**Background**

More people are buying records again, and many want a first proper player that they work by hand. We need a manual record turntable with an arm, a cartridge and a hinged cover. It will stand in view in living rooms, among wooden furniture. It belongs in the middle of the market: cost matters, but it must not feel cheap to the hand.

**Goals**

- Play 30 cm and 17 cm records at 33 1/3, 45 and 78 rpm. Speed within 1%, wow and flutter below 0.25%.
- Play grooves from 146 mm down to 58 mm radius, with the cartridge within 3° of the groove's tangent throughout.
- Tracking force set by hand from 0 to at least 4 g, and an adjustable correction for the arm's inward pull over the same range.
- Raise and lower the arm without touching it. The raised stylus clears the record by at least 5 mm.
- The cover opens at least 50°, stays where it is left in the upper half of its travel, and survives a 10 N push on its front edge when fully open.
- Feed amplifiers with or without a phono input.

**Constraints**

- 20,000 a year.
- At most 470 mm wide, 400 mm deep and 130 mm high with the cover shut; at most 6 kg.
- Supply: our 12 V, 500 mA wall adapter.
- Records to IEC 60098, with a 7.24 mm hole.
- Detachable headshell with the common 8 mm four-pin plug. Cartridge on two M2.5 screws 12.7 mm apart, 3.5 mV, tracking at 2 g.
- Phono (RCA) output sockets.
- Homes at 10 to 35 °C, with loudspeakers in the room and people crossing the floor.
- We assemble, finish and test in house. Our regular suppliers cover electronics, metal casting and machining, joinery, plastics and rubber moulding, sheet metal, wire goods, plating, painting, glass, textiles and packaging.

---

**What the record and the headshell settle**

A 30 cm record asks for a 300 mm platter, and the 7.24 mm hole for a 7.15 mm spindle tip. The arm comes next, because it sets the plan. I take 222.7 mm from pivot to stylus and 205.5 mm from pivot to spindle, so the stylus overhangs the spindle by 17.2 mm.

A straight arm is the cheapest. With its error shared evenly between 146 and 58 mm radius, it is still 11° off the tangent at both ends, against 3° allowed. A carriage that travels straight across the record has almost no error, but needs its own drive and control, too much for a middle price. So the cartridge is angled. The standard plug holds the headshell in line with the tube, which means the tube must carry the angle: 29° one way, then 59° back. The cartridge stands 24.9° off the line from pivot to stylus, and the error stays between +1.3° and -2.2°.

With the platter at the left and the arm at the right rear, this fits a plinth of 420 x 336 mm, with 10 mm between platter and arm base.

**Turning it evenly**

Driving the platter directly would need a special slow motor, whose every torque step goes straight into the record. A rubber idler wheel passes motor vibration on. A belt filters it and lets me use a small 9 V DC motor. Run round the rim, the belt would give 300.6/8.6 = 35:1 with an 8 mm pulley, and 78 rpm would need 2,730 rpm from a 2,400 rpm motor. A larger pulley cures that, but leaves the belt under the user's fingers and the motor outside the platter. I put a 200 mm drum under the platter instead: 200.6/8.6 = 23.3:1, or 1,820 rpm at 78. The pulley is crowned to centre the belt, and two windows in the platter let a finger pull the belt over it.

The platter is die-cast A380, about 0.75 kg. Its drum and taper bore are turned in one set-up, so the belt runs true to the spindle. The stainless spindle turns in a reamed brass sleeve and stands on a 4 mm ball and a hardened disc. A closed nylon cap below keeps the oil in. The motor hangs from a zinc-plated steel plate in three grommets. A speed board under the knobs has a trimmer for each speed.

**An arm that floats**

The yoke swings on a hollow steel shaft in two 686 ball bearings, 18.5 mm apart, and the tube holder tilts between two pointed screws. Yoke, holder and headshell are die-cast: draft on the walls, bores drilled or reamed afterwards. The tube is 8 x 0.5 mm aluminium in the soft T4 temper, bent on a single 60 mm radius with straight ends, so one bending tool does it.

The steel counterweight, about 72 g, runs on a 9 mm lead: 72 x 9/223 = 2.9 g a turn. A scale ring with twelve ticks therefore reads quarter grams. The inward pull is countered by a light spring between an arm on the shaft and a dial marked 0 to 4.

For cueing, a lever turns a cam that raises a curved bar by 5 mm under the tube. The cam stops 5° past its top, so the bar stays up. A spring brings it down, slowed by silicone grease in the piston's grooves. The bar touches the tube only 36 mm from the pivot, so 1 mm there is 6 mm at the stylus. That is why a set screw fixes the bar's height at assembly.

All this sits in one moulded ABS base, painted silver, whose works hang into a pocket in the plinth. The arm rest is glass-filled nylon, with an acetal latch that snaps over the tube.

**Plinth, feet and lid**

The player should sit well with furniture. Solid walnut 336 mm across the grain would move some 3 mm between seasons, so I use an MDF core with 0.5 mm walnut veneer. The veneers go on oversize and are trimmed on the core; then the plinth is bored, sanded and lacquered as one. Routing asks for round pocket corners, and MDF for pilot holes. An ABS housing covers the works underneath and forms the socket panel. Turned aluminium feet stand on felt, with a rubber bell between each foot and the plinth.

The cover is clear polystyrene, 2.5 mm thick and more at the rear, moulded with draft, and clears the arm's yoke by 9 mm. In each hinge a spring presses a slider against a cam. At 30° open, halfway, the two springs give 2 x 64 N x 5.4 mm = 0.69 Nm, against 0.74 Nm from the 0.6 kg cover. At 60° it is 0.28 against 0.26 Nm. Friction must cover the difference. Shut, the weight wins by more than two to one.

**Making and buying**

At 20,000 a year, tools pay for themselves on every moulded, cast and stamped piece; they ask for even walls, draft and few slides. Spindle, bearing, pulley, piston, counterweight, stub, socket, collar, knobs and feet are turned from bar. Isolators, mat and bumpers are pressed in rubber; soles and lift pad are die-cut. I buy motor, belt, ball bearings, pivots, switches, sockets, plug, cartridge and fasteners.

**Order of assembly**

Veneer and finish the plinth, clamp the bearing in it, and hang the motor. Build the arm: join holder, yoke and tube, thread the wires, put the collar on the socket, bond the socket and level the headshell while the bond is wet. Fit the arm in its base and screw the base down from below. The knobs are already on their switches when the speed board goes in from underneath. Then come housing, feet, platter, belt, mat, counterweight, cartridge, hinges and cover.

**Against the brief**

- Size: met, 420 x 356 x 117 mm of 470 x 400 x 130, hinge tails included. Plugs and cables need room behind.
- Mass: met, 4.9 of 6 kg.
- Three speeds: met by ratio and motor. The 1% and the wow figure are to be tested; the trimmers are coarse and must become multi-turn.
- Groove reach: met, from beyond the platter down to 44 mm, for 146 to 58.
- Tangent error: met, 2.2° of 3° at worst.
- Tracking force: met, 0 to about 6.4 g, for 4.
- Inward-pull correction: range provided, about 0.2 g at the outer groove with the dial at 2; to be tested.
- Raised stylus: met, about 8 mm over a 2 mm record, for 5, if the bar is set within 0.4 mm.
- Cover: opens 60° for 50°, met. Staying put holds on paper, with friction to be tested.
- 10 N push: to be tested. It puts an estimated 22 MPa in the hinge lugs, 28 MPa in the polystyrene if only the width of the hinge leaf carries it, and 82 N on each hinge screw in the MDF edge. The cover wall has the least in hand; if it cracks, the hinge leaves must be wider.
- Supply: met, 1.5 W running. Even with a stalled motor across the full 12 V, it draws at most 12/45 + 1.5/12 = 0.39 A of 0.5 A.
- Outputs: an equaliser that can be bypassed, with an estimated gain of 33 dB; its circuit isn't in the model yet, and is to be tested.
- Standard record, headshell, cartridge and phono fittings: met, with a 7.15 mm tip for the 7.24 mm hole, 8 mm plug, screws 12.7 mm apart and 8.3 mm sockets.
- Footfall and loudspeakers: to be tested.
- 10 to 35 °C: not shown. The motor's copper shifts 10% in resistance, so the governor's drift has to be worked out.
- Cost: not shown; parts, tools and labour need pricing.

Some weak spots stay open. The arm bearings are glued into as-moulded seats, which need reaming. The rotary switches stand on their pins and need a bracket. The earth post clamps plastic and needs a spring washer. The main bearing has no flats to hold while its nut is tightened; its flange must get them. The knob screws are hidden below the deck, so removing a knob means opening the underside, until push-on knobs replace them. Beside the platter, a lowered arm can sink onto the lift pad, its stylus below the platter's top; the bar must fall less.

design.py (build123d, millimetres) builds the pieces and their assembly, and ends with product, the parts list, where each made piece names the folder of its shop programs. Its other words: bodies: what moves as one, the first standing still; joins: how the copies of a body hold; joints: a tree, each at 0 in the pose drawn; after: joints that move first; holds_by: the pair that keeps a setting, or hand, or load; stops: copies that meet at the end of a range; loops: pins that close a linkage; couples: gears, screws, belts and cables; followers: pushed along until they touch; springs: their two ends; cables: drawn only; order: each copy with the way it comes from, and how far; show: about six seconds of the product at work; comes_out: pulls right out; in_place: wound, tied or threaded where it sits; limbs: a latch, tab or flap that bends as part of its piece; carries: the load of its use; yearly: how many are made in a year; spec: the ratings, loads, sizes and flows of such a product; lead: screwed in along its way. Part 1 of 3:

FILE: design.py
"""Manual belt-drive turntable: walnut plinth, die-cast platter, S-shaped arm, sprung dust cover."""
from math import asin, cos, degrees, radians, sin, tan

from build123d import *


# Plinth and feet
WIDTH, DEPTH, THICK = 420, 336, 22
VENEER, EDGE_BREAK = 0.5, 0.3
CORE = WIDTH - 2 * VENEER, DEPTH - 2 * VENEER, THICK - VENEER
UNDER = 28  # floor to the underside of the plinth
DECK = UNDER + THICK
FEET = [(x, y) for x in (-181, 181) for y in (-125, 125)]
FOOT_D, FOOT_H, FOOT_GROOVE, FOOT_SEAT, FOOT_SEAT_D, FOOT_BORE, SOLE, SOLE_D = 49.5, 14.5, 6.5, 8.5, 36, 14, 2, 42
PILOT, PILOT_DEPTH, FOOT_PILOT, CLEAR = 2.2, 14, 3, 3.4  # for 2.9 and 4.2 tapping screws

# Bottom housing and boards
WALL, HOUSING_H, HOUSING_DRAFT = 2.5, 23, 2
HOUSING = [(153, -120), (153, -99), (204, -99), (204, 99), (153, 99), (153, 167)]  # right half
HOUSING_SCREWS = [(s * x, y) for s in (-1, 1) for x, y in ((70, -106), (190, 15), (135, 152))] + [(-35, 152)]
BOARD, BOARD_Z = 1.6, 13.5
AUDIO_AT, AUDIO_SIZE = (60, 133.5), (110, 60)
AUDIO_HOLES = [(x, y) for x in (-50, 50) for y in (-25, 25)] + [(-2, 25)]
PHONO_X, SUPPLY_X, SLIDE_X, JACK_Z, JACK_Y = (23, 41), -37, (-18, 10), 6.5, 25
PHONO_MIDDLE, PHONO_SCREW_Y = sum(PHONO_X) / 2, 166.3
ARM_PLUG, POWER_PLUG, EARTH_AT, EARTH_WEB = (34, -22), (-38, -22), (-8, 17), 1.3
EARTH_PADS = [(-50, 12), (-50, -10)]  # to the earth post, and from the main bearing
SPEED_AT, SPEED_SIZE = (157, -51), (70, 86)
SPEED_HOLES = [(-30, -38), (-30, 38), (30, 0), (-5, -38), (-5, 38)]
TRIMMERS = [*[(-22, y) for y in (-2, 8, 18)], (18, 11)]  # the three speeds, load compensation
SPEED_PLUGS = [(-22, 29), (-22, -28)]  # supply, motor

# Platter and main bearing
SPINDLE_AT, PLATTER_TOP = (-46, 1), DECK + 20.5
PLATTER_D, RIM_H, RIM_WALL, PLATTER_DECK, MAT_D, MAT_HOLE, MAT = 300, 14.5, 3.5, 3, 295, 7.3, 2
MAT_LABEL, MAT_GROOVE, MAT_RECESS = 110, (162, 200), 0.5  # room for a record's label, and for the rim of a single
DRUM_D, DRUM_H, HUB_D, WINDOW_D, WINDOW_R, RIBS = 200, 15.5, 16, 30, 120, 6
TIP_D, TAPER = 7.15, (8.55, 10)  # tip for the 7.24 hole of an IEC 60098 record; 1:10 seat
JOURNAL_D, BEARING_THREAD, BEARING_HOLE, BEARING_L, NUT_RECESS = 8, 12, 12.2, 28, (32, 8)
BALL_Z, THRUST_DISC = -PLATTER_TOP + 17, (10, 1)  # centre of the thrust ball below the platter's top, and its seat

# Drive
MOTOR_WAY, MOTOR_REACH, MOTOR_D, MOTOR_SCREWS, GROMMET_R = 135, 117, 32, (-8.5, 8.5), 23.5
MOTOR_RECESS, MOTOR_HOLE, GROMMET_PILOT, MOTOR_PLATE, MOTOR_Z = (61, 6.8), 35, 18, 1.2, DECK - 3.6
GROMMET_WASHER = 0.8  # keeps the grommet's sleeve from sinking into the MDF
PULLEY_D, PULLEY_H, PULLEY_CROWN, PULLEY_BORE, PULLEY_HUB = 8, 11, 0.4, 2.5, (9, 4)
BELT_W, BELT_T, BELT_Z = 5, 0.6, DECK + 10

# Knobs: start and stop in front, speed behind
KNOBS, KNOB_STEP = [(176, -78), (176, -23.5)], 30
KNOB_D, KNOB_SKIRT, KNOB_BAR, KNOB_Z = 24.5, 12, (6.5, 9), DECK + 3
BEZEL_D, BEZEL_H, BEZEL_HOLE = 34.4, 2.5, 28
KNOB_BORE, KNOB_SCREW_Z = (6, 9), -8  # for a 6 mm switch shaft with a flat
SWITCH_PINS = [(-5, 5), (5, 5), (5, -5), (-5, -5)]  # seen from the knob: common, then the ways in the order of a clockwise turn

# Arm base; heights from the deck, places from the arm's upright axis
ARM_AT, ARM_Z = (141.5, 85), 40
BASE_R, BASE_RIM, BASE_TOP_R, BASE_H, BASE_WALL, BASE_BOSS = 45.5, 4, 23.5, 19, 2, 23.5
REST_Y, REST_BOSS, DIAL_AT = -43.5, 19.5, (29, 3.5)
BASE_SCREWS_R, BASE_SCREWS_WAY, RACE_SEAT = 35, (90, 210, 330), 13.1
DIAL_BOSS, DIAL_STOP, DIAL_INDEX, FOAM, FOAM_FITTED = 2, 20, 225, 3, 2.1
ARM_POCKET = [(-17, -34), (24, -34), (24, -8), (40, -8), (40, 12), (17, 18), (-17, 18)]
ARM_POCKET_H, ARM_POCKET_R, WIRE_HOLE, BASE_SCREW_SEAT = 12, 4, 12, (8, 3.5)
SWING, LUG_W, LUG_L = (-50, 2), 5.5, 13  # the stylus reaches a radius of 44
EYE_R, EYE_WAY, CRANK_R, CRANK_WAY, CRANK_Z, DIAL_TURN = 7.5, -90, 8, -100, -7, 60  # anti-skate, for 0 to 4 g at the stylus
EYE_D, EYE_T = 1.4, 1.2

# Lift
BAR_R, BAR_W, BAR_SPAN, BAR_Z, BAR_TOP, BAR_PAD = 38, 4, (209, 275), 26.5, 31, 1
BAR_RAMP, HUB_TOP, HUB_SCREW_X = (258, -6.6, 1.4), 29, 6.5  # the pad ends at this angle; the bar then falls from x to x
GUIDE_WAY, PISTON_Y, PISTON_TOP, PISTON_BOSS = 233, -29, 28.5, 22.5
CAM_Y, CAM_Z, CAM_R, CAM_NOSE, CAM_LAG, SADDLE_X = -25, -2, 10, 1.5, 10, 9
LEVER_X, LEVER_L, LEVER_DOWN, LEVER_TURN, LEVER_SLOT = 18.5, 25, 40, 65, (-38.45, -17.05)
PLATE_SCREWS = [(-SADDLE_X, -17.5), (SADDLE_X, -17.5)]
PISTON_FOOT = CAM_Z + CAM_R * sin(radians(LEVER_DOWN - CAM_LAG)) + CAM_NOSE
LIFT = CAM_Z + CAM_R + CAM_NOSE - PISTON_FOOT
LIFT_SEAT, PISTON_GUIDE = 16, PISTON_FOOT + LIFT + 1.3  # upper seat of the lift spring, foot of the piston's bore
LATCH_AT, LATCH_REACH, LATCH_OPEN, LATCH_SHUT, LATCH_R = (0, 30), 10, 64, 65.4, (4.25, 6.8)
REST_T, LATCH_T, LATCH_TIP, REST_LIPS = 4, 3.5, 130, (1.5, 1.2)
RIVET_D, SHOULDER_D, SHOULDER_L, RIVET_PLAY = 2, 3, 4.2, 0.2  # the latch's pivot

# Arm; places from the crossing of its two axes
YOKE, YOKE_WINDOW, YOKE_L = (35.4, 30.4, 8.7, 6.4), (24.6, 18.6, 4.2, 3.2), 22  # wide, high, corners
TRUNNION_D, TRUNNION_X, HOLDER_NOSE = 7, 10.5, 21
HOLDER_BORE, CUP_SEAT, TILT = 8.1, (4.1, 2), (-1.1, 10.7)
TUBE_SCREW_Y, TUBE_SCREW_SEAT, SOCKET_SCREW_Z, TUBE_HOLES = -15.5, -5.5, -3.5, (1.2, 1.9)  # screws from below at the tube's two ends
TUBE_D, TUBE_WALL, TUBE_START, TUBE_R = 8, 0.5, 6, 60
TUBE_FEEDS, TUBE_BENDS = (47, 20, 13), (29, 59)
STUB_D, STUB_END, STUB_LEAD, STUB_GROOVE = 10, 64, 9, (2, 0.8)  # lead and groove
WEIGHT_D, WEIGHT_L, WEIGHT_Y, WEIGHT_SPIGOT = 27, 20, 38.5, (13.3, 5)
WEIGHT_RECESS, PLUNGER_Z = (18, 5), 7  # for 2 g at the stylus, 3 g a turn
RING_D, RING_L, RING_TICKS = 25.5, 6.5, 12
RING_GROOVE, RING_BORE = (12, -3.15, -1.85), 13.85  # for the greased 12 x 1 O-ring under the scale ring: across, from, to
PLUG_D, COLLAR_D, SHELL_AT = 8, 11.9, 12.4  # the 8 mm four-pin bayonet of detachable headshells
PIN_D, PIN_R, PIN_Z, COLLAR_LEAD, COLLAR_GROOVE = 1.4, 5.2, 8.6, 3, (1.6, 10.6)  # the plug's guide pin, and the thread that draws it in
SHELL_TOP, SHELL_SEAT, SHELL_L, SHELL_W, NECK_W, NECK_L = 6.5, 3.7, 51, 21, 13, 23
CARTRIDGE_X, CARTRIDGE_Y, STYLUS = (-6.35, 6.35), -38, (0, -47.5, -13.5)  # half-inch cartridge mount
CONTACTS = [(x, z) for x in (-1.5, 1.5) for z in (-1.5, 1.5)]
TAILS = [(x, z) for x in (-1, 1) for z in (-1, 1)]  # the contacts' solder tails

# Cover and hinges; places from the hinge axis, cover shut
HINGE_X, HINGE_Y, HINGE_Z, OPEN, OPEN_MOST = (-138.5, 138.5), 177.5, DECK + 2, 33, 60
COVER_W, COVER_FRONT, COVER_REAR, COVER_RIM, COVER_H, COVER_SIDE_LEAN = 410, -344.5, -8.5, 0.5, 64.5, 5
REAR_WALL, REAR_LEAN, CHEEK = 2.7, 1.5, 3
LEAF_W, LEAF_H, LEAF_FOOT, LUG_X, EAR_X, HINGE_CAM_W = 35, 28, 0.7, (11.3, 14.3), (8.5, 11), 9
NOTCH_W, NOTCH_TOP, NOTCH_R = LEAF_W + 0.4, 4, 1.5
NOSE_REACH, NOSE_R, NOSE_WAY, LUG_R, TAIL_L, TAIL_R, REAR_CHEEK_H = 7, 2, 70, 4.5, 9, 1.5, 23
HINGE_TOP, HINGE_BOTTOM, HINGE_SCREWS, HINGE_SCREW_Z = -TAIL_L * sin(radians(OPEN_MOST)) - TAIL_R, -34, (-18, 18), -13.5
POCKET, POCKET_Y = (17, 11), -2
SLIDER_Z = -NOSE_REACH * sin(radians(NOSE_WAY - OPEN)) - NOSE_R
HINGE_SPRING_L = SLIDER_Z - WALL - HINGE_BOTTOM - 2

LOW = (Align.CENTER, Align.CENTER, Align.MIN)
HIGH = (Align.CENTER, Align.CENTER, Align.MAX)
FLIP = Rot(180, 0, 0)


def polar(r, angle, at=(0, 0)):
    return at[0] + r * cos(radians(angle)), at[1] + r * sin(radians(angle))


def lean(height, angle):
    return height * tan(radians(angle))


def turned(profile):
    """A round body from its (radius, z) outline."""
    with BuildPart() as body:
        with BuildSketch(Plane.XZ):
            Polygon(*profile, align=None)
        revolve(axis=Axis.Z)
    return body.part


def peg(d, z0, z1, draft=0):
    """A round post or core pin, d across at z0 and narrowing toward z1."""
    return turned([(0, z0), (d / 2, z0), (d / 2 - lean(abs(z1 - z0), draft), z1), (0, z1)])


def drilled(d, z0, z1):
    """A drilled hole from z0 to z1, with the drill's point beyond."""
    return turned([(0, z0), (d / 2, z0), (d / 2, z1), (0, z1 + 0.3 * d * (1 if z1 > z0 else -1))])


def ring(bore, d, z0, z1):
    return turned([(bore / 2, z0), (d / 2, z0), (d / 2, z1), (bore / 2, z1)])


def lobe(r0, r1, reach, angle):
    """Two circles and their tangents: r0 at the origin, r1 at reach."""
    side = 90 - degrees(asin((r0 - r1) / reach))
    tip = polar(reach, angle)
    with BuildSketch() as outline:
        Circle(r0)
        with Locations(tip):
            Circle(r1)
        Polygon(polar(r0, angle - side), polar(r1, angle - side, tip), polar(r1, angle + side, tip), polar(r0, angle + side), align=None)
    return outline.sketch


def sector(r0, r1, a0, a1):
    with BuildSketch() as outline:
        Circle(r1)
        Circle(r0, mode=Mode.SUBTRACT)
        Polygon((0, 0), *[polar(3 * r1, a0 + (a1 - a0) * k / 2) for k in range(3)], align=None, mode=Mode.INTERSECT)
    return outline.sketch


def flatted(d, flat):
    """A circle with one flat, which faces +y."""
    with BuildSketch() as outline:
        Circle(d / 2)
        with Locations((0, flat + d / 2)):
            Rectangle(d, d, mode=Mode.SUBTRACT)
    return outline.sketch


MOTOR_AT = polar(MOTOR_REACH, MOTOR_WAY, SPINDLE_AT)
GROMMETS = [polar(GROMMET_R, MOTOR_WAY + 60 + 120 * k) for k in range(3)]
BASE_SCREWS = [polar(BASE_SCREWS_R, a) for a in BASE_SCREWS_WAY]
GUIDE_AT = polar(BAR_R, GUIDE_WAY)
HINGE_PILOTS = [(x + dx, DEPTH / 2, HINGE_Z + HINGE_SCREW_Z - UNDER) for x in HINGE_X for dx in HINGE_SCREWS]
EYES = polar(EYE_R, EYE_WAY), polar(CRANK_R, CRANK_WAY, DIAL_AT)
EYE_SPAN = Vector(EYES[1]) - Vector(EYES[0])


def moved(points, by):
    return [(x + by[0], y + by[1]) for x, y in points]


# ---------------------------------------------------------------- body

def make_plinth():
    """The MDF core, under the veneer."""
    with BuildPart() as plinth:
        Box(*CORE, align=LOW)
        for d, places in ((BEARING_HOLE, [SPINDLE_AT]), (MOTOR_HOLE, [MOTOR_AT]), (BEZEL_HOLE, KNOBS), (WIRE_HOLE, [ARM_AT]), (CLEAR, moved(BASE_SCREWS, ARM_AT))):
            with Locations(*places):
                Hole(d / 2)
        with BuildSketch(Plane.XY.offset(THICK)) as pocket:
            Polygon(*moved(ARM_POCKET, ARM_AT), align=None)
            fillet(pocket.vertices(), ARM_POCKET_R)
        extrude(amount=-ARM_POCKET_H, mode=Mode.SUBTRACT)
        with Locations(MOTOR_AT):
            add(peg(MOTOR_RECESS[0], THICK, THICK - MOTOR_RECESS[1]), mode=Mode.SUBTRACT)
        with Locations(*moved(GROMMETS, MOTOR_AT)):
            add(drilled(PILOT, THICK, THICK - GROMMET_PILOT), mode=Mode.SUBTRACT)
        with Locations(SPINDLE_AT):
            add(peg(NUT_RECESS[0], 0, NUT_RECESS[1]), mode=Mode.SUBTRACT)
        with Locations(*moved(BASE_SCREWS, ARM_AT)):
            add(peg(BASE_SCREW_SEAT[0], 0, BASE_SCREW_SEAT[1]), mode=Mode.SUBTRACT)
        with Locations(*HOUSING_SCREWS, *moved(SPEED_HOLES, SPEED_AT)):
            add(drilled(PILOT, 0, PILOT_DEPTH), mode=Mode.SUBTRACT)
        with Locations(*FEET):
            add(drilled(FOOT_PILOT, 0, PILOT_DEPTH), mode=Mode.SUBTRACT)
        with Locations(*[Pos(p) * Rot(90, 0, 0) for p in HINGE_PILOTS]):
            add(drilled(PILOT, 0, PILOT_DEPTH), mode=Mode.SUBTRACT)
    return plinth.part


VENEER_HOLES = [(BEARING_HOLE, SPINDLE_AT), (MOTOR_RECESS[0], MOTOR_AT), *[(BEZEL_HOLE, p) for p in KNOBS], *[(CLEAR, p) for p in moved(BASE_SCREWS, ARM_AT)]]
BAND_HOLES = [(CLEAR, (x, z - CORE[2] / 2)) for x, _, z in HINGE_PILOTS]


def veneer(length, width, bare, holes=(), window=()):
    """Walnut, with its grain along x, as trimmed on the core. Its bare edges are broken: 1 is the lower one, 3 also the ends, 4 all."""
    with BuildPart() as sheet:
        Box(length, width, VENEER, align=LOW)
        chamfer(sheet.edges().group_by(Axis.Z)[-1].sort_by(Axis.Y)[:bare], EDGE_BREAK)
        for d, place in holes:
            with Locations(place):
                Hole(d / 2)
        if window:
            with BuildSketch() as opening:
                Polygon(*window, align=None)
                fillet(opening.vertices(), ARM_POCKET_R)
            extrude(amount=VENEER, mode=Mode.SUBTRACT)
    return sheet.part


def make_top_veneer():
    return veneer(WIDTH, DEPTH, 4, VENEER_HOLES, moved(ARM_POCKET, ARM_AT))


def make_front_band():
    return veneer(WIDTH, CORE[2], 3)


def make_side_band():
    return veneer(CORE[1], CORE[2], 1)


def make_rear_band():
    return veneer(WIDTH, CORE[2], 3, BAND_HOLES)


def housing_form(inset):
    with BuildPart() as form:
        with BuildSketch() as plan:
            Polygon(*HOUSING, *[(-x, y) for x, y in HOUSING[::-1]], align=None)
            fillet(plan.vertices(), 8)
            if inset:
                offset(amount=-inset)
        extrude(amount=inset - HOUSING_H, taper=HOUSING_DRAFT)
    return form.part


def jack_windows():
    """The openings of the rear panel, as the slide forms them."""
    with BuildPart() as windows:
        with BuildSketch(Plane.XZ.offset(-DEPTH / 2 - 1)):
            with Locations((AUDIO_AT[0], BOARD_Z + BOARD - UNDER)):
                with Locations(*[(x, JACK_Z) for x in PHONO_X]):
                    Circle(4.45)
                with Locations((PHONO_MIDDLE, JACK_Z)):
                    Circle(1.8)
                with Locations((SUPPLY_X, 5.5)):
                    RectangleRounded(10.2, 12, 0.5)
                for x, width in zip(SLIDE_X, (14.5, 10.5)):
                    with Locations((x, 3)):
                        RectangleRounded(width, 8, 1)
            with Locations((EARTH_AT[0], EARTH_AT[1] - UNDER)):
                Circle(1.8)
        extrude(amount=6, taper=2)
        with BuildSketch(Plane(Pos(0, 0, -UNDER) * EARTH).offset(-EARTH_WEB)):  # holds the M3 nut of the earth post
            RegularPolygon(2.85, 6, major_radius=False)
        extrude(amount=-3, taper=-3)
        with Locations(Pos(0, 0, -UNDER) * PHONO_SCREW):
            add(peg(6, 0, 2, -3))
    return windows.part


def phono_pad():
    """The block of the phono sockets is screwed against it."""
    with BuildPart() as pad:
        with BuildSketch(Plane.XY.offset(1 - HOUSING_H)), Locations((AUDIO_AT[0] + PHONO_MIDDLE, AUDIO_AT[1] + AUDIO_SIZE[1] / 2 - 0.05)):
            Rectangle(8, 2, align=(Align.CENTER, Align.MIN))
        extrude(amount=HOUSING_H - 3, taper=0.55)
    return pad.part


def make_bottom_housing():
    """Covers the motor, bearing and boards; its rear wall is the jack panel."""
    floor = WALL - HOUSING_H
    with BuildPart() as housing:
        add(housing_form(0))
        add(housing_form(WALL), mode=Mode.SUBTRACT)
        with Locations(*HOUSING_SCREWS):
            add(peg(13, floor, 0, 1))
            add(peg(9, -HOUSING_H, -WALL, 1), mode=Mode.SUBTRACT)
            Hole(CLEAR / 2)
        with Locations(*moved(AUDIO_HOLES, AUDIO_AT)):
            add(peg(6.2, floor, BOARD_Z - UNDER, 1))
            add(peg(2.4, BOARD_Z - UNDER, floor - 1, 0.6), mode=Mode.SUBTRACT)
        with Locations(*moved(TRIMMERS, SPEED_AT)):
            Hole(2.5)
        add(phono_pad())
        add(jack_windows(), mode=Mode.SUBTRACT)
    return housing.part


FOOT_OUTSIDE = [(FOOT_D / 2 - 0.5, FOOT_H), (FOOT_D / 2, FOOT_H - 0.5), (FOOT_D / 2, 0.5), (FOOT_D / 2 - 0.5, 0)]
FOOT_INSIDE = [(FOOT_SEAT_D / 2, FOOT_H), (FOOT_SEAT_D / 2, FOOT_H - FOOT_SEAT), (FOOT_BORE / 2, FOOT_H - FOOT_SEAT), (FOOT_BORE / 2, 0)]


def make_foot():
    with BuildPart() as foot:
        add(turned(FOOT_OUTSIDE + FOOT_INSIDE[::-1]))
        add(ring(FOOT_D - 0.8, FOOT_D, FOOT_GROOVE - 0.3, FOOT_GROOVE + 0.3), mode=Mode.SUBTRACT)
    return foot.part


def make_isolator():
    """A rubber bell between plinth and foot."""
    h, r = SOLE + FOOT_H - FOOT_SEAT - UNDER, FOOT_SEAT_D / 2 - 0.05
    with BuildPart() as isolator:
        add(turned([(3, 0), (14, 0), (r, h + FOOT_SEAT), (r, h), (r - 4, h), (r - 4.5, h + FOOT_SEAT), (10.5, -4), (3, -4)]))
    return isolator.part


def make_sole():
    with BuildPart() as sole:
        with BuildSketch():
            Circle(SOLE_D / 2)
            Circle(FOOT_BORE / 2, mode=Mode.SUBTRACT)
        extrude(amount=SOLE)
    return sole.part


def cover_form(inset, rear, rear_lean, radius):
    top, x, front = COVER_RIM + COVER_H - inset, COVER_W / 2 - inset, COVER_FRONT + inset
    with BuildPart() as form:
        with BuildSketch(Plane.YZ):
            Polygon((front, COVER_RIM), (rear, COVER_RIM), (rear - lean(top - COVER_RIM, rear_lean), top), (front + lean(top - COVER_RIM, 2), top), align=None)
        extrude(amount=x, both=True)
        with BuildSketch(Plane.XZ), Locations((0, COVER_RIM)):
            Trapezoid(2 * x, top - COVER_RIM, 90 - COVER_SIDE_LEAN, align=(Align.CENTER, Align.MIN))
        extrude(amount=-front, mode=Mode.INTERSECT)
        fillet(form.edges() - form.edges().group_by(Axis.Z)[0], radius)
    return form.part


def cover_notches():
    """They straddle the feet of the hinge leaves, and so fix the cover sideways."""
    with BuildPart() as notches:
        with BuildSketch(Plane(Rot(90 + REAR_LEAN, 0, 0)).offset(-COVER_REAR - 2)), Locations(*[(x, NOTCH_TOP) for x in HINGE_X]):
            Trapezoid(NOTCH_W + 2 * lean(NOTCH_TOP, 3), NOTCH_TOP, 87, align=(Align.CENTER, Align.MAX))
        extrude(amount=REAR_WALL + 4)
    return notches.part


def make_cover():
    """The rear wall thickens upward, to match the draft of the slots in the hinge leaves."""
    with BuildPart() as cover:
        add(cover_form(0, COVER_REAR, REAR_LEAN - 0.5, 4))
        add(cover_form(WALL, COVER_REAR - REAR_WALL, REAR_LEAN + 0.5, 1.5), mode=Mode.SUBTRACT)
        add(cover_notches(), mode=Mode.SUBTRACT)
        fillet(cover.edges().group_by(Axis.Z)[0].filter_by(GeomType.LINE).sort_by(SortBy.LENGTH)[:4], NOTCH_R)
    return cover.part


def make_bumper():
    """Its origin lies on the inner edge of the cover's rim."""
    with BuildPart() as bumper:
        with BuildSketch(Plane.XZ) as section:
            Polygon((-2.5, -2.5), (2.3, -2.5), (2.3, 0), (0, 0), (-lean(7, COVER_SIDE_LEAN), 7), (-3, 7), align=None)
            fillet(section.vertices().group_by(Axis.Y)[0], 1)
        extrude(amount=3, both=True)
    return bumper.part

def make_hinge_leaf():
    """Drawn upright along the cover's rear wall."""
    front, rear, nose = COVER_REAR - REAR_WALL - 0.1, COVER_REAR + 0.1, 180 + NOSE_WAY - REAR_LEAN
    with BuildPart() as leaf:
        with BuildSketch(Plane.YZ):
            Polygon((front - CHEEK, LEAF_FOOT), (rear + CHEEK, LEAF_FOOT), (rear + CHEEK - lean(REAR_CHEEK_H, 0.6), REAR_CHEEK_H), (rear + lean(REAR_CHEEK_H, 0.6), REAR_CHEEK_H),
                    (rear, NOTCH_TOP), (front, NOTCH_TOP), (front - lean(LEAF_H, 0.6), LEAF_H), (front - CHEEK + lean(LEAF_H, 0.6), LEAF_H), align=None)
        extrude(amount=LEAF_W / 2, both=True)
        with BuildSketch(Plane.XZ) as face, Locations((0, LEAF_FOOT)):
            Trapezoid(LEAF_W, LEAF_H - LEAF_FOOT, 89.4, align=(Align.CENTER, Align.MIN))
            fillet(face.vertices().group_by(Axis.Y)[-1], 4)
        extrude(amount=20, mode=Mode.INTERSECT)
        with BuildSketch(Plane.YZ):  # the cam that presses the slider down
            add(lobe(3, NOSE_R, NOSE_REACH, nose))
            Polygon((-7.5, 3), (-7.5, LEAF_FOOT), polar(NOSE_R, 200, polar(NOSE_REACH, nose)), (0, 0), (0, 3), align=None)
        extrude(amount=HINGE_CAM_W / 2, both=True)
        with BuildSketch(Plane.XZ):  # draft
            Polygon((HINGE_CAM_W / 2, 0), (HINGE_CAM_W / 2 - 0.15, -10), (HINGE_CAM_W / 2, -10), align=None)
            mirror(about=Plane.YZ)
        extrude(amount=10, both=True, mode=Mode.SUBTRACT)
        with BuildPart(mode=Mode.PRIVATE) as lug:  # its tail ends the opening; a gusset leads the load into the cheek
            with BuildSketch(Plane.YZ.offset(LUG_X[0])):
                add(lobe(LUG_R, TAIL_R, TAIL_L, -REAR_LEAN))
                Polygon((-7.5, 12), (-7.5, LEAF_FOOT), polar(LUG_R, 225), polar(LUG_R, 45), align=None)
            extrude(amount=LUG_X[1] - LUG_X[0])
            with BuildSketch(Plane.XZ), Locations((sum(LUG_X) / 2, 0)):
                Trapezoid(LUG_X[1] - LUG_X[0], 13, 89.4, align=(Align.CENTER, Align.MIN))
                mirror(about=Plane.XZ)
            extrude(amount=12, both=True, mode=Mode.INTERSECT)
        add(lug.part)
        mirror(lug.part, Plane.YZ)
        with Locations(Rot(0, 90, 0)):
            Hole(1.6)
    return leaf.part


def make_hinge_body():
    front, rear = DEPTH / 2 - HINGE_Y, POCKET_Y + POCKET[1] / 2 + WALL
    with BuildPart() as body:
        with BuildSketch(Plane.XY.offset(HINGE_TOP)), Locations((0, (front - 1 + rear) / 2)):
            Rectangle(2 * EAR_X[1], rear - front + 1)
        extrude(amount=HINGE_BOTTOM - HINGE_TOP, taper=0.6)
        with BuildSketch(Plane.XY.offset(HINGE_TOP)):
            with Locations((0, front + 1)):
                Rectangle(2 * HINGE_SCREWS[1] + 9, 4)
            Rectangle(2 * LUG_X[1], 5, align=(Align.CENTER, Align.MIN))  # carries the stops
        extrude(amount=-10, taper=0.6)
        split(bisect_by=Plane.XZ.offset(-front), keep=Keep.BOTTOM)
        with BuildSketch(Plane.XY.offset(HINGE_TOP)), Locations((0, POCKET_Y)):
            RectangleRounded(*POCKET, 1)
        extrude(amount=HINGE_BOTTOM + 2 - HINGE_TOP, taper=0.6, mode=Mode.SUBTRACT)
        with BuildPart(mode=Mode.PRIVATE) as ear:
            with BuildSketch(Plane.YZ.offset(EAR_X[0])):
                Circle(3.5)
                Polygon((-7, HINGE_TOP), (rear, HINGE_TOP), polar(3.5, 16), polar(3.5, 159), align=None)
            extrude(amount=EAR_X[1] - EAR_X[0])
            with BuildSketch(Plane.XZ), Locations((sum(EAR_X) / 2, HINGE_TOP)):
                Trapezoid(EAR_X[1] - EAR_X[0], 14, 89.4, align=(Align.CENTER, Align.MIN))
            extrude(amount=10, both=True, mode=Mode.INTERSECT)
            flank = -OPEN_MOST - 90 + degrees(asin((LUG_R - TAIL_R) / TAIL_L))
            tip = polar(TAIL_R, flank, polar(TAIL_L, -OPEN_MOST))
            with BuildSketch(Plane.YZ.offset(EAR_X[1] - 1)):  # the stop, on which the flank of the leaf's tail lands flat
                Polygon((0, HINGE_TOP), polar((HINGE_TOP - tip[1]) / cos(radians(flank)), flank + 90, tip), polar(-3.5, flank + 90, tip), align=None)
            extrude(amount=LUG_X[1] - EAR_X[1] + 1)
        add(ear.part)
        mirror(ear.part, Plane.YZ)
        with Locations(Rot(0, 90, 0)):
            Hole(1.485)
        with Locations(*[Pos(x, front, HINGE_SCREW_Z) * Rot(-90, 0, 0) for x in HINGE_SCREWS]):
            add(peg(CLEAR, 0, 4), mode=Mode.SUBTRACT)
    return body.part


def make_hinge_slider():
    with BuildPart() as slider:
        with BuildSketch():
            RectangleRounded(POCKET[0] - 0.25, POCKET[1] - 0.25, 1)
        extrude(amount=-12, taper=0.6)
        with BuildSketch(Plane.XY.offset(-12)):
            RectangleRounded(POCKET[0] - 4, POCKET[1] - 2.5, 1)
        extrude(amount=12 - WALL, taper=0.6, mode=Mode.SUBTRACT)
    return slider.part


HINGE_SPRING = {"wire": 1.3, "outer": 8, "active_coils": 7, "fitted_length": HINGE_SPRING_L, "free_length": HINGE_SPRING_L + 4.5, "ends": "closed"}
LIFT_SPRING = {"wire": 0.5, "outer": 9, "active_coils": 4, "fitted_length": LIFT_SEAT - PISTON_FOOT - 1, "free_length": 13, "ends": "closed"}
SKATE_SPRING = {"wire": 0.2, "outer": 2.4, "active_coils": 98, "fitted_length": EYE_SPAN.length - EYE_D, "free_length": 23.9, "ends": "hooks"}  # closed loops; slack with the dial at zero


def coil(spring):
    return ring(spring["outer"] - 2 * spring["wire"], spring["outer"], 0, spring["fitted_length"])


def make_hinge_spring():
    return coil(HINGE_SPRING)


def make_lift_spring():
    return coil(LIFT_SPRING)


def make_skate_spring():
    return coil(SKATE_SPRING)


KNOB_OUTSIDE = [(KNOB_D / 2 - 0.5, -KNOB_SKIRT), (KNOB_D / 2, 0.5 - KNOB_SKIRT), (KNOB_D / 2, KNOB_BAR[1] - 0.5), (KNOB_D / 2 - 0.5, KNOB_BAR[1])]


def make_knob():
    with BuildPart() as knob:
        add(turned([(0, -KNOB_SKIRT), *KNOB_OUTSIDE, (0, KNOB_BAR[1])]))
        with GridLocations(1, KNOB_D + KNOB_BAR[0], 1, 2):
            Box(KNOB_D + 1, KNOB_D, KNOB_BAR[1], align=LOW, mode=Mode.SUBTRACT)
        add(drilled(KNOB_BORE[0], -KNOB_SKIRT, KNOB_BORE[1] - KNOB_SKIRT), mode=Mode.SUBTRACT)
        with Locations(Pos(0, 0, KNOB_SCREW_Z) * Rot(-90, 0, 0)):
            add(peg(3, 0, KNOB_D), mode=Mode.SUBTRACT)  # M3 set screw
    return knob.part


def make_bezel():
    bore = KNOB_D / 2 + 0.5
    with BuildPart() as bezel:
        add(turned([(bore, -3), (BEZEL_HOLE / 2 - 0.15, -3), (BEZEL_HOLE / 2 - 0.15, 0), (BEZEL_D / 2, 0), (BEZEL_D / 2 - 0.1, BEZEL_H), (bore + 0.1, BEZEL_H)]))
        fillet(bezel.edges().group_by(Axis.Z)[-1].sort_by(SortBy.RADIUS)[-1], 1.5)
        with Locations((0, 0, BEZEL_H)), PolarLocations(bore + 1.8, 3, 180 - KNOB_STEP, 2 * KNOB_STEP, endpoint=True):
            Box(1.8, 0.6, 0.6, mode=Mode.SUBTRACT)
    return bezel.part


def make_audio_board():
    """Supply inlet, standby switch, playback equaliser and its muting relay."""
    with BuildPart() as board:
        with BuildSketch():
            Rectangle(*AUDIO_SIZE)
            with Locations(*AUDIO_HOLES):
                Circle(1.6, mode=Mode.SUBTRACT)
        extrude(amount=BOARD)
    return board.part


SWITCHES = [(x - SPEED_AT[0], SPEED_AT[1] - y) for x, y in KNOBS]  # the speed board hangs face down
SWITCH_PADS = [(x, -y) for x, y in SWITCH_PINS]  # and the switches stand on its back


def make_speed_board():
    """Motor governor with a trimmer for each speed."""
    with BuildPart() as board:
        with BuildSketch():
            Rectangle(*SPEED_SIZE)
            with Locations(*[(x, -y) for x, y in SPEED_HOLES]):
                Circle(1.6, mode=Mode.SUBTRACT)
            with Locations(*SWITCHES), Locations(*SWITCH_PADS):
                Circle(0.6, mode=Mode.SUBTRACT)
        extrude(amount=BOARD)
    return board.part


# ---------------------------------------------------------------- drive

def make_platter():
    """Its origin is the middle of its top."""
    r, drum, deck = PLATTER_D / 2, DRUM_D / 2, -PLATTER_DECK
    with BuildPart() as platter:
        add(turned([(TAPER[0] / 2, 0), (r - 0.8, 0), (r, -0.8), (r, 0.4 - RIM_H), (r - 0.4, -RIM_H), (r - RIM_WALL + 0.6, -RIM_H), (r - RIM_WALL, deck - 1), (r - RIM_WALL - 1, deck),
                    (drum + 1.5, deck), (drum, deck - 1.5), (drum, -DRUM_H), (drum - 2.6, -DRUM_H), (drum - 3.2, deck - 1), (drum - 4.2, deck),
                    (HUB_D / 2 + 1.6, deck), (HUB_D / 2 + 0.6, deck - 1), (HUB_D / 2, -RIM_H), (TAPER[1] / 2, -RIM_H)]))
        for wide, high, taper in ((3, 6, 3), (4.6, 0.9, 45)):  # ribs and their roots
            with BuildSketch(Plane.XY.offset(deck)), PolarLocations((drum + HUB_D / 2) / 2 - 1.5, RIBS, 30):
                Rectangle(drum - HUB_D / 2, wide)
            extrude(amount=-high, taper=taper)
        with PolarLocations(WINDOW_R, 2, MOTOR_WAY):
            add(peg(WINDOW_D, deck, 0, 5), mode=Mode.SUBTRACT)
    return platter.part


def make_mat():
    floor = MAT - MAT_RECESS
    with BuildPart() as mat:
        add(ring(MAT_HOLE, MAT_D, 0, MAT))
        add(peg(MAT_LABEL, floor, MAT), mode=Mode.SUBTRACT)
        add(ring(*MAT_GROOVE, floor, MAT), mode=Mode.SUBTRACT)
    return mat.part


SPINDLE_FOOT, SPINDLE_GROOVE = BALL_Z - 1, (4, DECK - BEARING_L - PLATTER_TOP - 1.7, 0.8)  # groove of a DIN 6799 clip: across, at, wide
SPINDLE_TOP = [(0.7, 19), (1.3, 18.6), (TIP_D / 2, 14), (TIP_D / 2, 0), (TAPER[0] / 2, 0), (TAPER[1] / 2, -RIM_H), (TAPER[1] / 2, -RIM_H - 1.5)]
SPINDLE_JOURNAL = [(2.7, SPINDLE_FOOT), (3, SPINDLE_FOOT + 0.3), (3, SPINDLE_GROOVE[1] + 2), (3.5, SPINDLE_GROOVE[1] + 2), (JOURNAL_D / 2 - 0.02, SPINDLE_GROOVE[1] + 3), (JOURNAL_D / 2 - 0.02, -RIM_H - 1.5)]


def make_spindle():
    d, z, w = SPINDLE_GROOVE
    with BuildPart() as spindle:
        add(turned([(0, SPINDLE_FOOT), *SPINDLE_JOURNAL, *SPINDLE_TOP[::-1], (0, SPINDLE_TOP[0][1])]))
        add(ring(d, 7, z, z + w), mode=Mode.SUBTRACT)
        add(drilled(3.97, SPINDLE_FOOT, BALL_Z + 1.15), mode=Mode.SUBTRACT)
    return spindle.part


BEARING_OUTSIDE = [(5.2, -BEARING_L), (BEARING_THREAD / 2, 0.8 - BEARING_L), (BEARING_THREAD / 2, 0), (10.7, 0), (10.7, 2.5), (10.2, 3)]


def make_bearing():
    """A brass sleeve, threaded M12x1 for its nut and cap."""
    with BuildPart() as bearing:
        add(turned([(JOURNAL_D / 2, -BEARING_L), *BEARING_OUTSIDE, (JOURNAL_D / 2, 3)]))
    return bearing.part


NUT_Z = UNDER + NUT_RECESS[1] - 8.5
CAP_DEPTH, CAP_THREAD = NUT_Z - (PLATTER_TOP + BALL_Z - 2) + THRUST_DISC[1], 7.5


def thrust_cap_blank():
    with BuildPart() as blank:
        with BuildSketch():
            RegularPolygon(8.5, 6, major_radius=False)
        extrude(amount=-CAP_DEPTH - 3, taper=1)
        add(peg(BEARING_THREAD - 1, 0, -CAP_DEPTH, 0.6), mode=Mode.SUBTRACT)
    return blank.part


def make_thrust_cap():
    """Carries the ball on its thrust disc, keeps the oil in, and is locked against the bearing's nut."""
    with BuildPart() as cap:
        add(thrust_cap_blank())
        add(peg(BEARING_THREAD - 1, 0, -CAP_THREAD - 1.6), mode=Mode.SUBTRACT)
        add(peg(BEARING_THREAD, 0, -CAP_THREAD), mode=Mode.SUBTRACT)
    return cap.part


MOTOR_PLATE_R, MOTOR_PLATE_HOLES = 6, [(7.2, (0, 0)), *[(2.9, (x, 0)) for x in MOTOR_SCREWS], *[(6, p) for p in GROMMETS]]


def make_motor_plate():
    with BuildPart() as plate:
        with BuildSketch():
            Polygon(*GROMMETS, align=None)
            offset(amount=MOTOR_PLATE_R)
            for d, place in MOTOR_PLATE_HOLES:
                with Locations(place):
                    Circle(d / 2, mode=Mode.SUBTRACT)
        extrude(amount=MOTOR_PLATE)
    return plate.part


PULLEY_SCREW_Z = -(PULLEY_H + PULLEY_HUB[1]) / 2


def make_pulley():
    """Crowned, to centre the belt."""
    with BuildPart() as pulley:
        with BuildSketch(Plane.XZ):
            with BuildLine():
                crown = ThreePointArc((PULLEY_D / 2 - PULLEY_CROWN, -PULLEY_H / 2), (PULLEY_D / 2, 0), (PULLEY_D / 2 - PULLEY_CROWN, PULLEY_H / 2))
                Polyline(crown @ 1, (PULLEY_BORE / 2, PULLEY_H / 2), (PULLEY_BORE / 2, -PULLEY_H / 2), crown @ 0)
            make_face()
        revolve(axis=Axis.Z)
        add(ring(PULLEY_BORE, PULLEY_HUB[0], -PULLEY_H / 2 - PULLEY_HUB[1], -PULLEY_H / 2))
        with Locations(Pos(0, 0, PULLEY_SCREW_Z) * Rot(0, 90, 0)):
            add(peg(2, 0, PULLEY_HUB[0]), mode=Mode.SUBTRACT)  # M2 set screw
    return pulley.part


# ---------------------------------------------------------------- arm base, lift and anti-skate

def base_form(inset):
    """The arm base as a solid, less inset all round."""
    with BuildPart() as form:
        with BuildSketch():  # the tongue, which ends in the pillar of the arm rest
            Circle(19 - inset)
            Polygon((inset - 19, 0), (inset - 13.3, REST_Y), (13.3 - inset, REST_Y), (19 - inset, 0), align=None)
        extrude(amount=BASE_H + 1 - inset, taper=8)
        split(bisect_by=Plane((0, -22, BASE_H + 1 - inset), z_dir=(0, -0.16, 1)), keep=Keep.BOTTOM)
        pillar = peg(22.8 - 2 * inset, 0, BASE_H - 2 - inset, 3.5)
        with Locations((0, REST_Y)):
            add(pillar.fillet(1.5, pillar.edges().group_by(Axis.Z)[-1]))
        add(turned([(0, 0), (BASE_R - inset, 0), (BASE_R - 0.2 - inset, BASE_RIM - inset / 2), (BASE_TOP_R - inset / 3, BASE_H - inset), (0, BASE_H - inset)]))
        with BuildPart():  # pod of the anti-skate dial
            with BuildSketch():
                SlotCenterPoint((DIAL_AT[0] / 2, DIAL_AT[1] / 2), DIAL_AT, 21.5 - 2 * inset)
            pod = extrude(amount=BASE_H - inset, taper=2)
            fillet(pod.edges().group_by(Axis.Z)[-1], 1)
        with BuildSketch():  # pod of the lift bar's guide
            add(sector(33 + inset, 43 - inset, GUIDE_WAY - 7 + 1.5 * inset, 265))
        extrude(amount=BASE_H - 0.5 - inset, taper=1.5)
    return form.part


def post_section(play=0):
    """The arm rest's post: round, with two flats."""
    with BuildSketch() as section:
        Circle(2.5 + play)
        Rectangle(6, REST_T + 2 * play, mode=Mode.INTERSECT)
    return section.sketch


def make_arm_base():
    axle = CAM_Z - 2.1
    with BuildPart() as inside:
        add(peg(17.6, BASE_H, 0, 1))  # tube of the two ball bearings
        with Locations(*BASE_SCREWS):
            add(peg(6.6, 14, 0, 1))
        with Locations(DIAL_AT):
            add(peg(11.6, BASE_H, DIAL_BOSS, 0.6))
        with Locations((0, REST_Y)):
            add(peg(8.6, BASE_H, 10, 1))
        with Locations((0, PISTON_Y)):
            add(peg(10.5, BASE_H, LIFT_SEAT))
            add(peg(7, BASE_H, PISTON_GUIDE, 1))
        for end, side in zip(SWING, (1, -1)):  # angle ribs that end the swing
            with BuildSketch(Plane.XY.offset(BASE_H)), Locations(Rot(0, 0, end) * Pos(side * (LUG_W / 2 - 0.25), LUG_L)):
                Polygon(*[(side * x, y) for x, y in ((0, 0), (0, -6), (2.4, -6), (2.4, -2.6), (8, -2.6), (8, 0))][::side], align=None)
            extrude(amount=-3.5 - BASE_H, taper=0.7)
        with BuildSketch(Plane.XY.offset(BASE_H)), Locations(*PLATE_SCREWS):  # saddles of the cam, with bosses for their plate
            Circle(3.1)
            Rectangle(2.2, 12.5, align=(Align.CENTER, Align.MAX))
        extrude(amount=axle - BASE_H, taper=0.6)
        with BuildPart(mode=Mode.PRIVATE) as room:
            add(base_form(1))
            Cylinder(BASE_R, 10, align=HIGH)
        add(room.part, mode=Mode.INTERSECT)
    with BuildPart() as base:
        add(base_form(0))
        add(base_form(BASE_WALL), mode=Mode.SUBTRACT)
        add(inside.part)
        add(peg(18, BASE_H, BASE_BOSS, 2))
        for floor, way in ((5, -1), (BASE_BOSS - 5, 1)):  # the 686 bearings are bonded against these floors
            add(turned([(0, floor), (RACE_SEAT / 2, floor), (RACE_SEAT / 2, floor + 2.6 * way), (RACE_SEAT / 2 + 0.15, floor + 5 * way), (0, floor + 5 * way)]), mode=Mode.SUBTRACT)
        add(peg(11.8, 5, BASE_BOSS - 5, 1), mode=Mode.SUBTRACT)
        with Locations((0, PISTON_Y)):
            add(peg(8, LIFT_SEAT + 1, PISTON_BOSS, 2))
            Hole(2)
        with Locations((0, REST_Y)):
            add(turned([(0, 16), (4.5, 16), (4.3, REST_BOSS - 1), (3.4, REST_BOSS - 1), (3.3, REST_BOSS), (0, REST_BOSS)]))
        with BuildSketch(Plane.XY.offset(REST_BOSS)), Locations((0, REST_Y)):
            add(post_section(0.1))
        extrude(amount=-8, taper=0.6, mode=Mode.SUBTRACT)
        with BuildSketch(Plane.XY.offset(BASE_H)):
            add(sector(35, 41, GUIDE_WAY + 3, 251))
        extrude(amount=-1.3, mode=Mode.SUBTRACT)
        with Locations(GUIDE_AT):
            add(peg(6, BASE_H - 2, BASE_H + 0.5, 2))
            add(peg(3.6, 15, BASE_H + 1), mode=Mode.SUBTRACT)
        with Locations(DIAL_AT):
            add(peg(7.9, BASE_H, 0, 0.55), mode=Mode.SUBTRACT)
            with Locations((0, 0, BASE_H)), PolarLocations(11, 1, DIAL_INDEX):
                Box(2, 0.6, 0.6, mode=Mode.SUBTRACT)  # index of the dial
        with BuildSketch(Plane.XY.offset(BASE_H)), Locations(DIAL_AT):  # stops the dial
            add(sector(4.3, 6.8, 90 - DIAL_STOP, 90 + DIAL_STOP))
        extrude(amount=2)
        with Locations(*BASE_SCREWS):
            add(peg(2.45, 0, 7.5, 0.7), mode=Mode.SUBTRACT)
        with Locations(*PLATE_SCREWS):
            add(peg(2.4, axle, 13, 0.6), mode=Mode.SUBTRACT)
        with BuildSketch(Plane.YZ), Locations((CAM_Y, CAM_Z - 2)):
            SlotCenterToCenter(4, 4.2, rotation=90)
        extrude(amount=SADDLE_X + 2, both=True, mode=Mode.SUBTRACT)
        with BuildSketch(Plane.XY.offset(BASE_H)), Locations((LEVER_X, sum(LEVER_SLOT) / 2)):
            Rectangle(STEM[0] + 0.6, LEVER_SLOT[1] - LEVER_SLOT[0])
        extrude(amount=-BASE_H, taper=0.6, mode=Mode.SUBTRACT)
    return base.part


def lift_bar_blank():
    """Its end falls away, so that it clears the parked arm and hands the raised one down to the rest."""
    (end, high, low), top = BAR_RAMP, BAR_TOP + BAR_PAD
    with BuildPart() as bar:
        with BuildSketch(Plane.XY.offset(BAR_Z)):
            add(sector(BAR_R - BAR_W / 2, BAR_R + BAR_W / 2, *BAR_SPAN))
        extrude(amount=top - BAR_Z, taper=1)
        with BuildSketch(Plane.XY.offset(BAR_TOP)):
            add(sector(BAR_R - BAR_W, BAR_R + BAR_W, BAR_SPAN[0] - 1, end))
        extrude(amount=BAR_PAD, mode=Mode.SUBTRACT)
        with BuildSketch(Plane.XZ):
            Polygon((high, top), (low, HUB_TOP), (2 * BAR_W, HUB_TOP), (2 * BAR_W, top), align=None)
        extrude(amount=2 * BAR_R, mode=Mode.SUBTRACT)
        with BuildSketch(Plane.XY.offset(BAR_Z)):
            add(sector(BAR_R - BAR_W / 2, BAR_R + BAR_W / 2, end, BAR_SPAN[1]))
        extrude(amount=BASE_BOSS - BAR_Z, taper=1)
        with BuildSketch(Plane.XY.offset(BAR_Z)), Locations((0, PISTON_Y)):
            Rectangle(5, BAR_R + PISTON_Y, align=(Align.CENTER, Align.MAX))
        extrude(amount=HUB_TOP - BAR_Z, taper=1)
        for face in (HUB_TOP, BASE_BOSS):  # hub
            with BuildSketch(Plane.XY.offset(BAR_Z)), Locations((0, PISTON_Y)):
                Circle(3.7)
                Rectangle(HUB_SCREW_X, 5, align=(Align.MIN, Align.CENTER))
            extrude(amount=face - BAR_Z, taper=1)
        with Locations((0, PISTON_Y)):
            Hole(2)
        with Locations(GUIDE_AT):
            add(peg(1.97, BAR_Z, BAR_TOP), mode=Mode.SUBTRACT)
    return bar.part

def make_lift_bar():
    """A set screw clamps it to the piston at the cueing height."""
    with BuildPart() as bar:
        add(lift_bar_blank())
        with Locations(Pos(0, PISTON_Y, BAR_Z) * Rot(0, 90, 0)):
            add(peg(2, 0, HUB_SCREW_X), mode=Mode.SUBTRACT)  # M2
    return bar.part


PAD_R, PAD_SPAN = (BAR_R - 1.6, BAR_R + 1.6), (BAR_SPAN[0] + 0.5, BAR_RAMP[0] - 0.3)


def make_lift_pad():
    with BuildPart() as pad:
        with BuildSketch():
            add(sector(*PAD_R, *PAD_SPAN))
        extrude(amount=BAR_PAD)
    return pad.part


PISTON_L, PISTON_GROOVES, PISTON_GROOVE = PISTON_TOP - PISTON_FOOT, (7.5, 9.5, 11.5), (3.3, 0.8)
PISTON_OUTSIDE = [(1.75, PISTON_L), (1.95, PISTON_L - 0.2), (1.95, 1), (5.5, 1), (5.5, 0)]


def make_lift_piston():
    """Silicone grease in its grooves slows the fall."""
    with BuildPart() as piston:
        add(turned([(0, PISTON_L), *PISTON_OUTSIDE, (0, 0)]))
        for z in PISTON_GROOVES:
            add(ring(PISTON_GROOVE[0], 4, z, z + PISTON_GROOVE[1]), mode=Mode.SUBTRACT)
    return piston.part


STEM, STEM_FOOT = (2.8, 5), 1


def lever_stem(play=0):
    with BuildPart() as stem:
        with BuildSketch(Plane.XY.offset(LEVER_L - 1.5)):
            Rectangle(STEM[0] + play, STEM[1] + play)
        extrude(amount=STEM_FOOT + 1.5 - LEVER_L, taper=0.6)
    return stem.part


def make_lift_cam():
    """Its axle lies along x and the lever's socket along z."""
    with BuildPart() as cam:
        with BuildSketch(Plane.YZ):
            add(lobe(3.5, CAM_NOSE, CAM_R, 90 + CAM_LAG))
        extrude(amount=2, both=True)
        with BuildSketch(Plane.XZ):
            Polygon((-1.55, -4), (1.55, -4), (1.6, 0), (1.45, 12), (-1.45, 12), (-1.6, 0), align=None)
        extrude(amount=5, both=True, mode=Mode.INTERSECT)
        with Locations(Rot(0, 90, 0)):
            add(peg(4, -SADDLE_X - 2, LEVER_X))
            for side in (-1, 1):
                add(peg(6, side * (SADDLE_X - 2.4), side * (SADDLE_X - 1.2)))
        for high in (7, -2):
            with BuildSketch(), Locations((LEVER_X, 0)):
                Rectangle(STEM[0] + 3, STEM[1] + 3)
            extrude(amount=high, taper=1)
        with Locations((LEVER_X, 0)):
            add(lever_stem(0.2), mode=Mode.SUBTRACT)
    return cam.part


def make_lift_lever():
    """Its origin lies on the cam's axis."""
    with BuildPart() as lever:
        with BuildSketch(Plane.XY.offset(LEVER_L - 1.5)) as paddle:
            Polygon((-2, -3.5), (5, -1.6), (21, -5), (23.5, -4.3), (23.5, -2.3), (8, 3.6), (-2, 3), align=None)
            fillet(paddle.vertices(), 1)
        extrude(amount=2.8, taper=3)
        add(lever_stem())
    return lever.part


LIFT_PLATE = [(-13.5, -13.3), (-13.5, -29.5), (-8, -29.5), (-8, -21), (8, -21), (8, -29.5), (13.5, -29.5), (13.5, -13.3)]


def make_lift_plate():
    """Shuts the cam into its saddles."""
    with BuildPart() as plate:
        with BuildSketch() as outline:
            Polygon(*LIFT_PLATE, align=None)
            fillet(outline.vertices(), 1)
            with Locations(*PLATE_SCREWS):
                Circle(1.6, mode=Mode.SUBTRACT)
        extrude(amount=1)
    return plate.part


LATCH_STOP = polar(LATCH_R[1] + 1.2, -100, polar(LATCH_REACH, 90 - LATCH_OPEN, LATCH_AT))


def make_arm_rest():
    """The lips of its round seat are higher than the play under the shut latch; the inner one backs the tube while the hook snaps over it."""
    seat = ARM_Z - TUBE_D / 2
    inner, outer = [seat + lip for lip in REST_LIPS]
    with BuildPart() as rest:
        for high, taper in ((8, 0), (-8, 0.6)):
            with BuildSketch(Plane.XY.offset(REST_BOSS)):
                add(post_section())
            extrude(amount=high, taper=taper)
        with BuildSketch(Plane.XZ) as cradle:
            Polygon((-2.5, 25), (9.5, 25), (9.5, 45.5), (7, 45.5), (7, outer), (0, outer), (0, inner), (-5, inner), (-5, 29), align=None)
            fillet(cradle.vertices().group_by(Axis.Y)[-1], 1)
            with Locations((0, ARM_Z + 0.1)):
                Circle(TUBE_D / 2 + 0.1, mode=Mode.SUBTRACT)
        extrude(amount=REST_T / 2, both=True)
        with Locations(Plane.XZ):
            with Locations(LATCH_STOP):
                add(peg(2.4, 0, 4.8))
            with Locations(LATCH_AT):
                Hole((RIVET_D + RIVET_PLAY) / 2)
    return rest.part


def make_latch():
    """Drawn shut; its origin is its pivot. The tip of the hook springs 0.6 to snap over the tube."""
    with BuildPart() as latch:
        with BuildSketch():
            with Locations((0, LATCH_REACH)):
                add(sector(*LATCH_R, -100, LATCH_TIP))
                with Locations(polar(sum(LATCH_R) / 2, LATCH_TIP)):
                    Circle((LATCH_R[1] - LATCH_R[0]) / 2)
                Polygon(polar(6, 90), polar(14.5, 113), polar(14.5, 120), polar(6, 133), align=None)  # finger tab
            add(lobe(3, 1.2, 4.5, 80))
            Circle((SHOULDER_D + RIVET_PLAY) / 2, mode=Mode.SUBTRACT)
        extrude(amount=LATCH_T, taper=0.6)
    return latch.part


DIAL_STEM, DIAL_RIBS = CRANK_Z + 4.3 - BASE_H, DIAL_TURN + DIAL_STOP + 7.4


def make_skate_dial():
    with BuildPart() as dial:
        add(turned([(0, 3.5), (7.1, 3.5), (7.3, 0), (9, 0), (8.8, 5), (8.1, 5.8), (7.4, 5.8), (7.1, 5.3), (0, 5.3)]))
        add(peg(7.6, 3.5, DIAL_STEM, 0.55))
        with Locations((0, 4, DIAL_STEM)):  # the flat that drives the crank
            Box(8, 2, 2.9, align=LOW, mode=Mode.SUBTRACT)
        with PolarLocations(5.5, 2, 90 - DIAL_RIBS, 2 * DIAL_RIBS, endpoint=True), Locations((0, 0, 2.1)):
            Box(4, 1.1, 3)
        add(peg(2.5, DIAL_STEM, 0, 0.55), mode=Mode.SUBTRACT)
        with Locations((0, 0, 5.3)), PolarLocations(5.5, 5, DIAL_INDEX - DIAL_TURN, 2 * DIAL_TURN, endpoint=True):
            Box(2, 0.6, 0.6, mode=Mode.SUBTRACT)  # the first tick is zero, the middle one is for 2 g
    return dial.part


CRANK_H, CRANK_RECESS = DIAL_BOSS - FOAM_FITTED - CRANK_Z, (6.4, 2.5)


def make_skate_crank():
    """Its eye takes one hook of the anti-skate spring; its top squeezes the friction washer."""
    with BuildPart() as crank:
        add(peg(11, 0, CRANK_H, 1))
        with BuildSketch():
            add(lobe(4, 1.9, CRANK_R, CRANK_WAY))
        extrude(amount=EYE_T)
        with BuildSketch(Plane.XY.offset(4.3)):
            add(flatted(7.35, 3.12))
        extrude(amount=3, mode=Mode.SUBTRACT)
        add(peg(CRANK_RECESS[0], 0, CRANK_RECESS[1]), mode=Mode.SUBTRACT)
        Hole(1.6)
        with Locations(polar(CRANK_R, CRANK_WAY)):
            Hole(EYE_D / 2)
    return crank.part


LUG_SCREW_Z = 2.8


def shaft_arm_blank():
    with BuildPart() as blank:
        add(peg(11.5, 0, 5.8, 1.5))
        add(peg(8, 5.8, -CRANK_Z, 1.5))
        with BuildSketch():
            Rectangle(LUG_W + 0.2, LUG_L, align=(Align.CENTER, Align.MIN))
        extrude(amount=5.5, taper=1.5)
        with BuildSketch():
            add(lobe(4, 2, EYE_R, EYE_WAY))
        extrude(amount=EYE_T, taper=3)
        with Locations(EYES[0]):
            add(peg(EYE_D, 0, EYE_T, -4), mode=Mode.SUBTRACT)
    return blank.part


def make_shaft_arm():
    """Keeps the arm shaft in; its lug ends the swing, its eye takes the anti-skate spring."""
    with BuildPart() as arm:
        add(shaft_arm_blank())
        Hole(3)
        with Locations(Pos(0, 0, LUG_SCREW_Z) * Rot(-90, 0, 0)):
            add(peg(3, 0, LUG_L), mode=Mode.SUBTRACT)
    return arm.part


# ---------------------------------------------------------------- arm

SHAFT_TOP, SHAFT_COLLAR, SHAFT_END, SHAFT_BORE = -YOKE_WINDOW[1] / 2 - 0.2, (BASE_BOSS - ARM_Z, -YOKE[1] / 2 + 0.05), CRANK_Z - ARM_Z, 3.5
SHAFT_LOWER = [(2.7, SHAFT_END), (2.995, SHAFT_END + 0.6), (2.995, SHAFT_COLLAR[0]), (3.9, SHAFT_COLLAR[0]), (3.9, SHAFT_COLLAR[1])]
SHAFT_FLAT = (2.6, 3.4)  # from the axis, long
SHAFT_UPPER = [(2.8, SHAFT_TOP), (3.015, SHAFT_TOP - 0.6), (3.015, SHAFT_COLLAR[1])]


def make_arm_shaft():
    """Hollow, for the wires. Its knurled seat is pressed into the yoke with the flat to the rear; the screw of the shaft arm stands in the flat."""
    with BuildPart() as shaft:
        add(turned([(SHAFT_BORE / 2, SHAFT_END), *SHAFT_LOWER, *SHAFT_UPPER[::-1], (SHAFT_BORE / 2, SHAFT_TOP)]))
        with Locations((0, SHAFT_FLAT[0], SHAFT_END + LUG_SCREW_Z)):
            Box(6, 1, SHAFT_FLAT[1], align=(Align.CENTER, Align.MIN, Align.CENTER), mode=Mode.SUBTRACT)
    return shaft.part


def octagon(w, h, cw, ch):
    half = [(w / 2 - cw, -h / 2), (w / 2, ch - h / 2), (w / 2, h / 2 - ch), (w / 2 - cw, h / 2)]
    return half + [(-x, -y) for x, y in half]
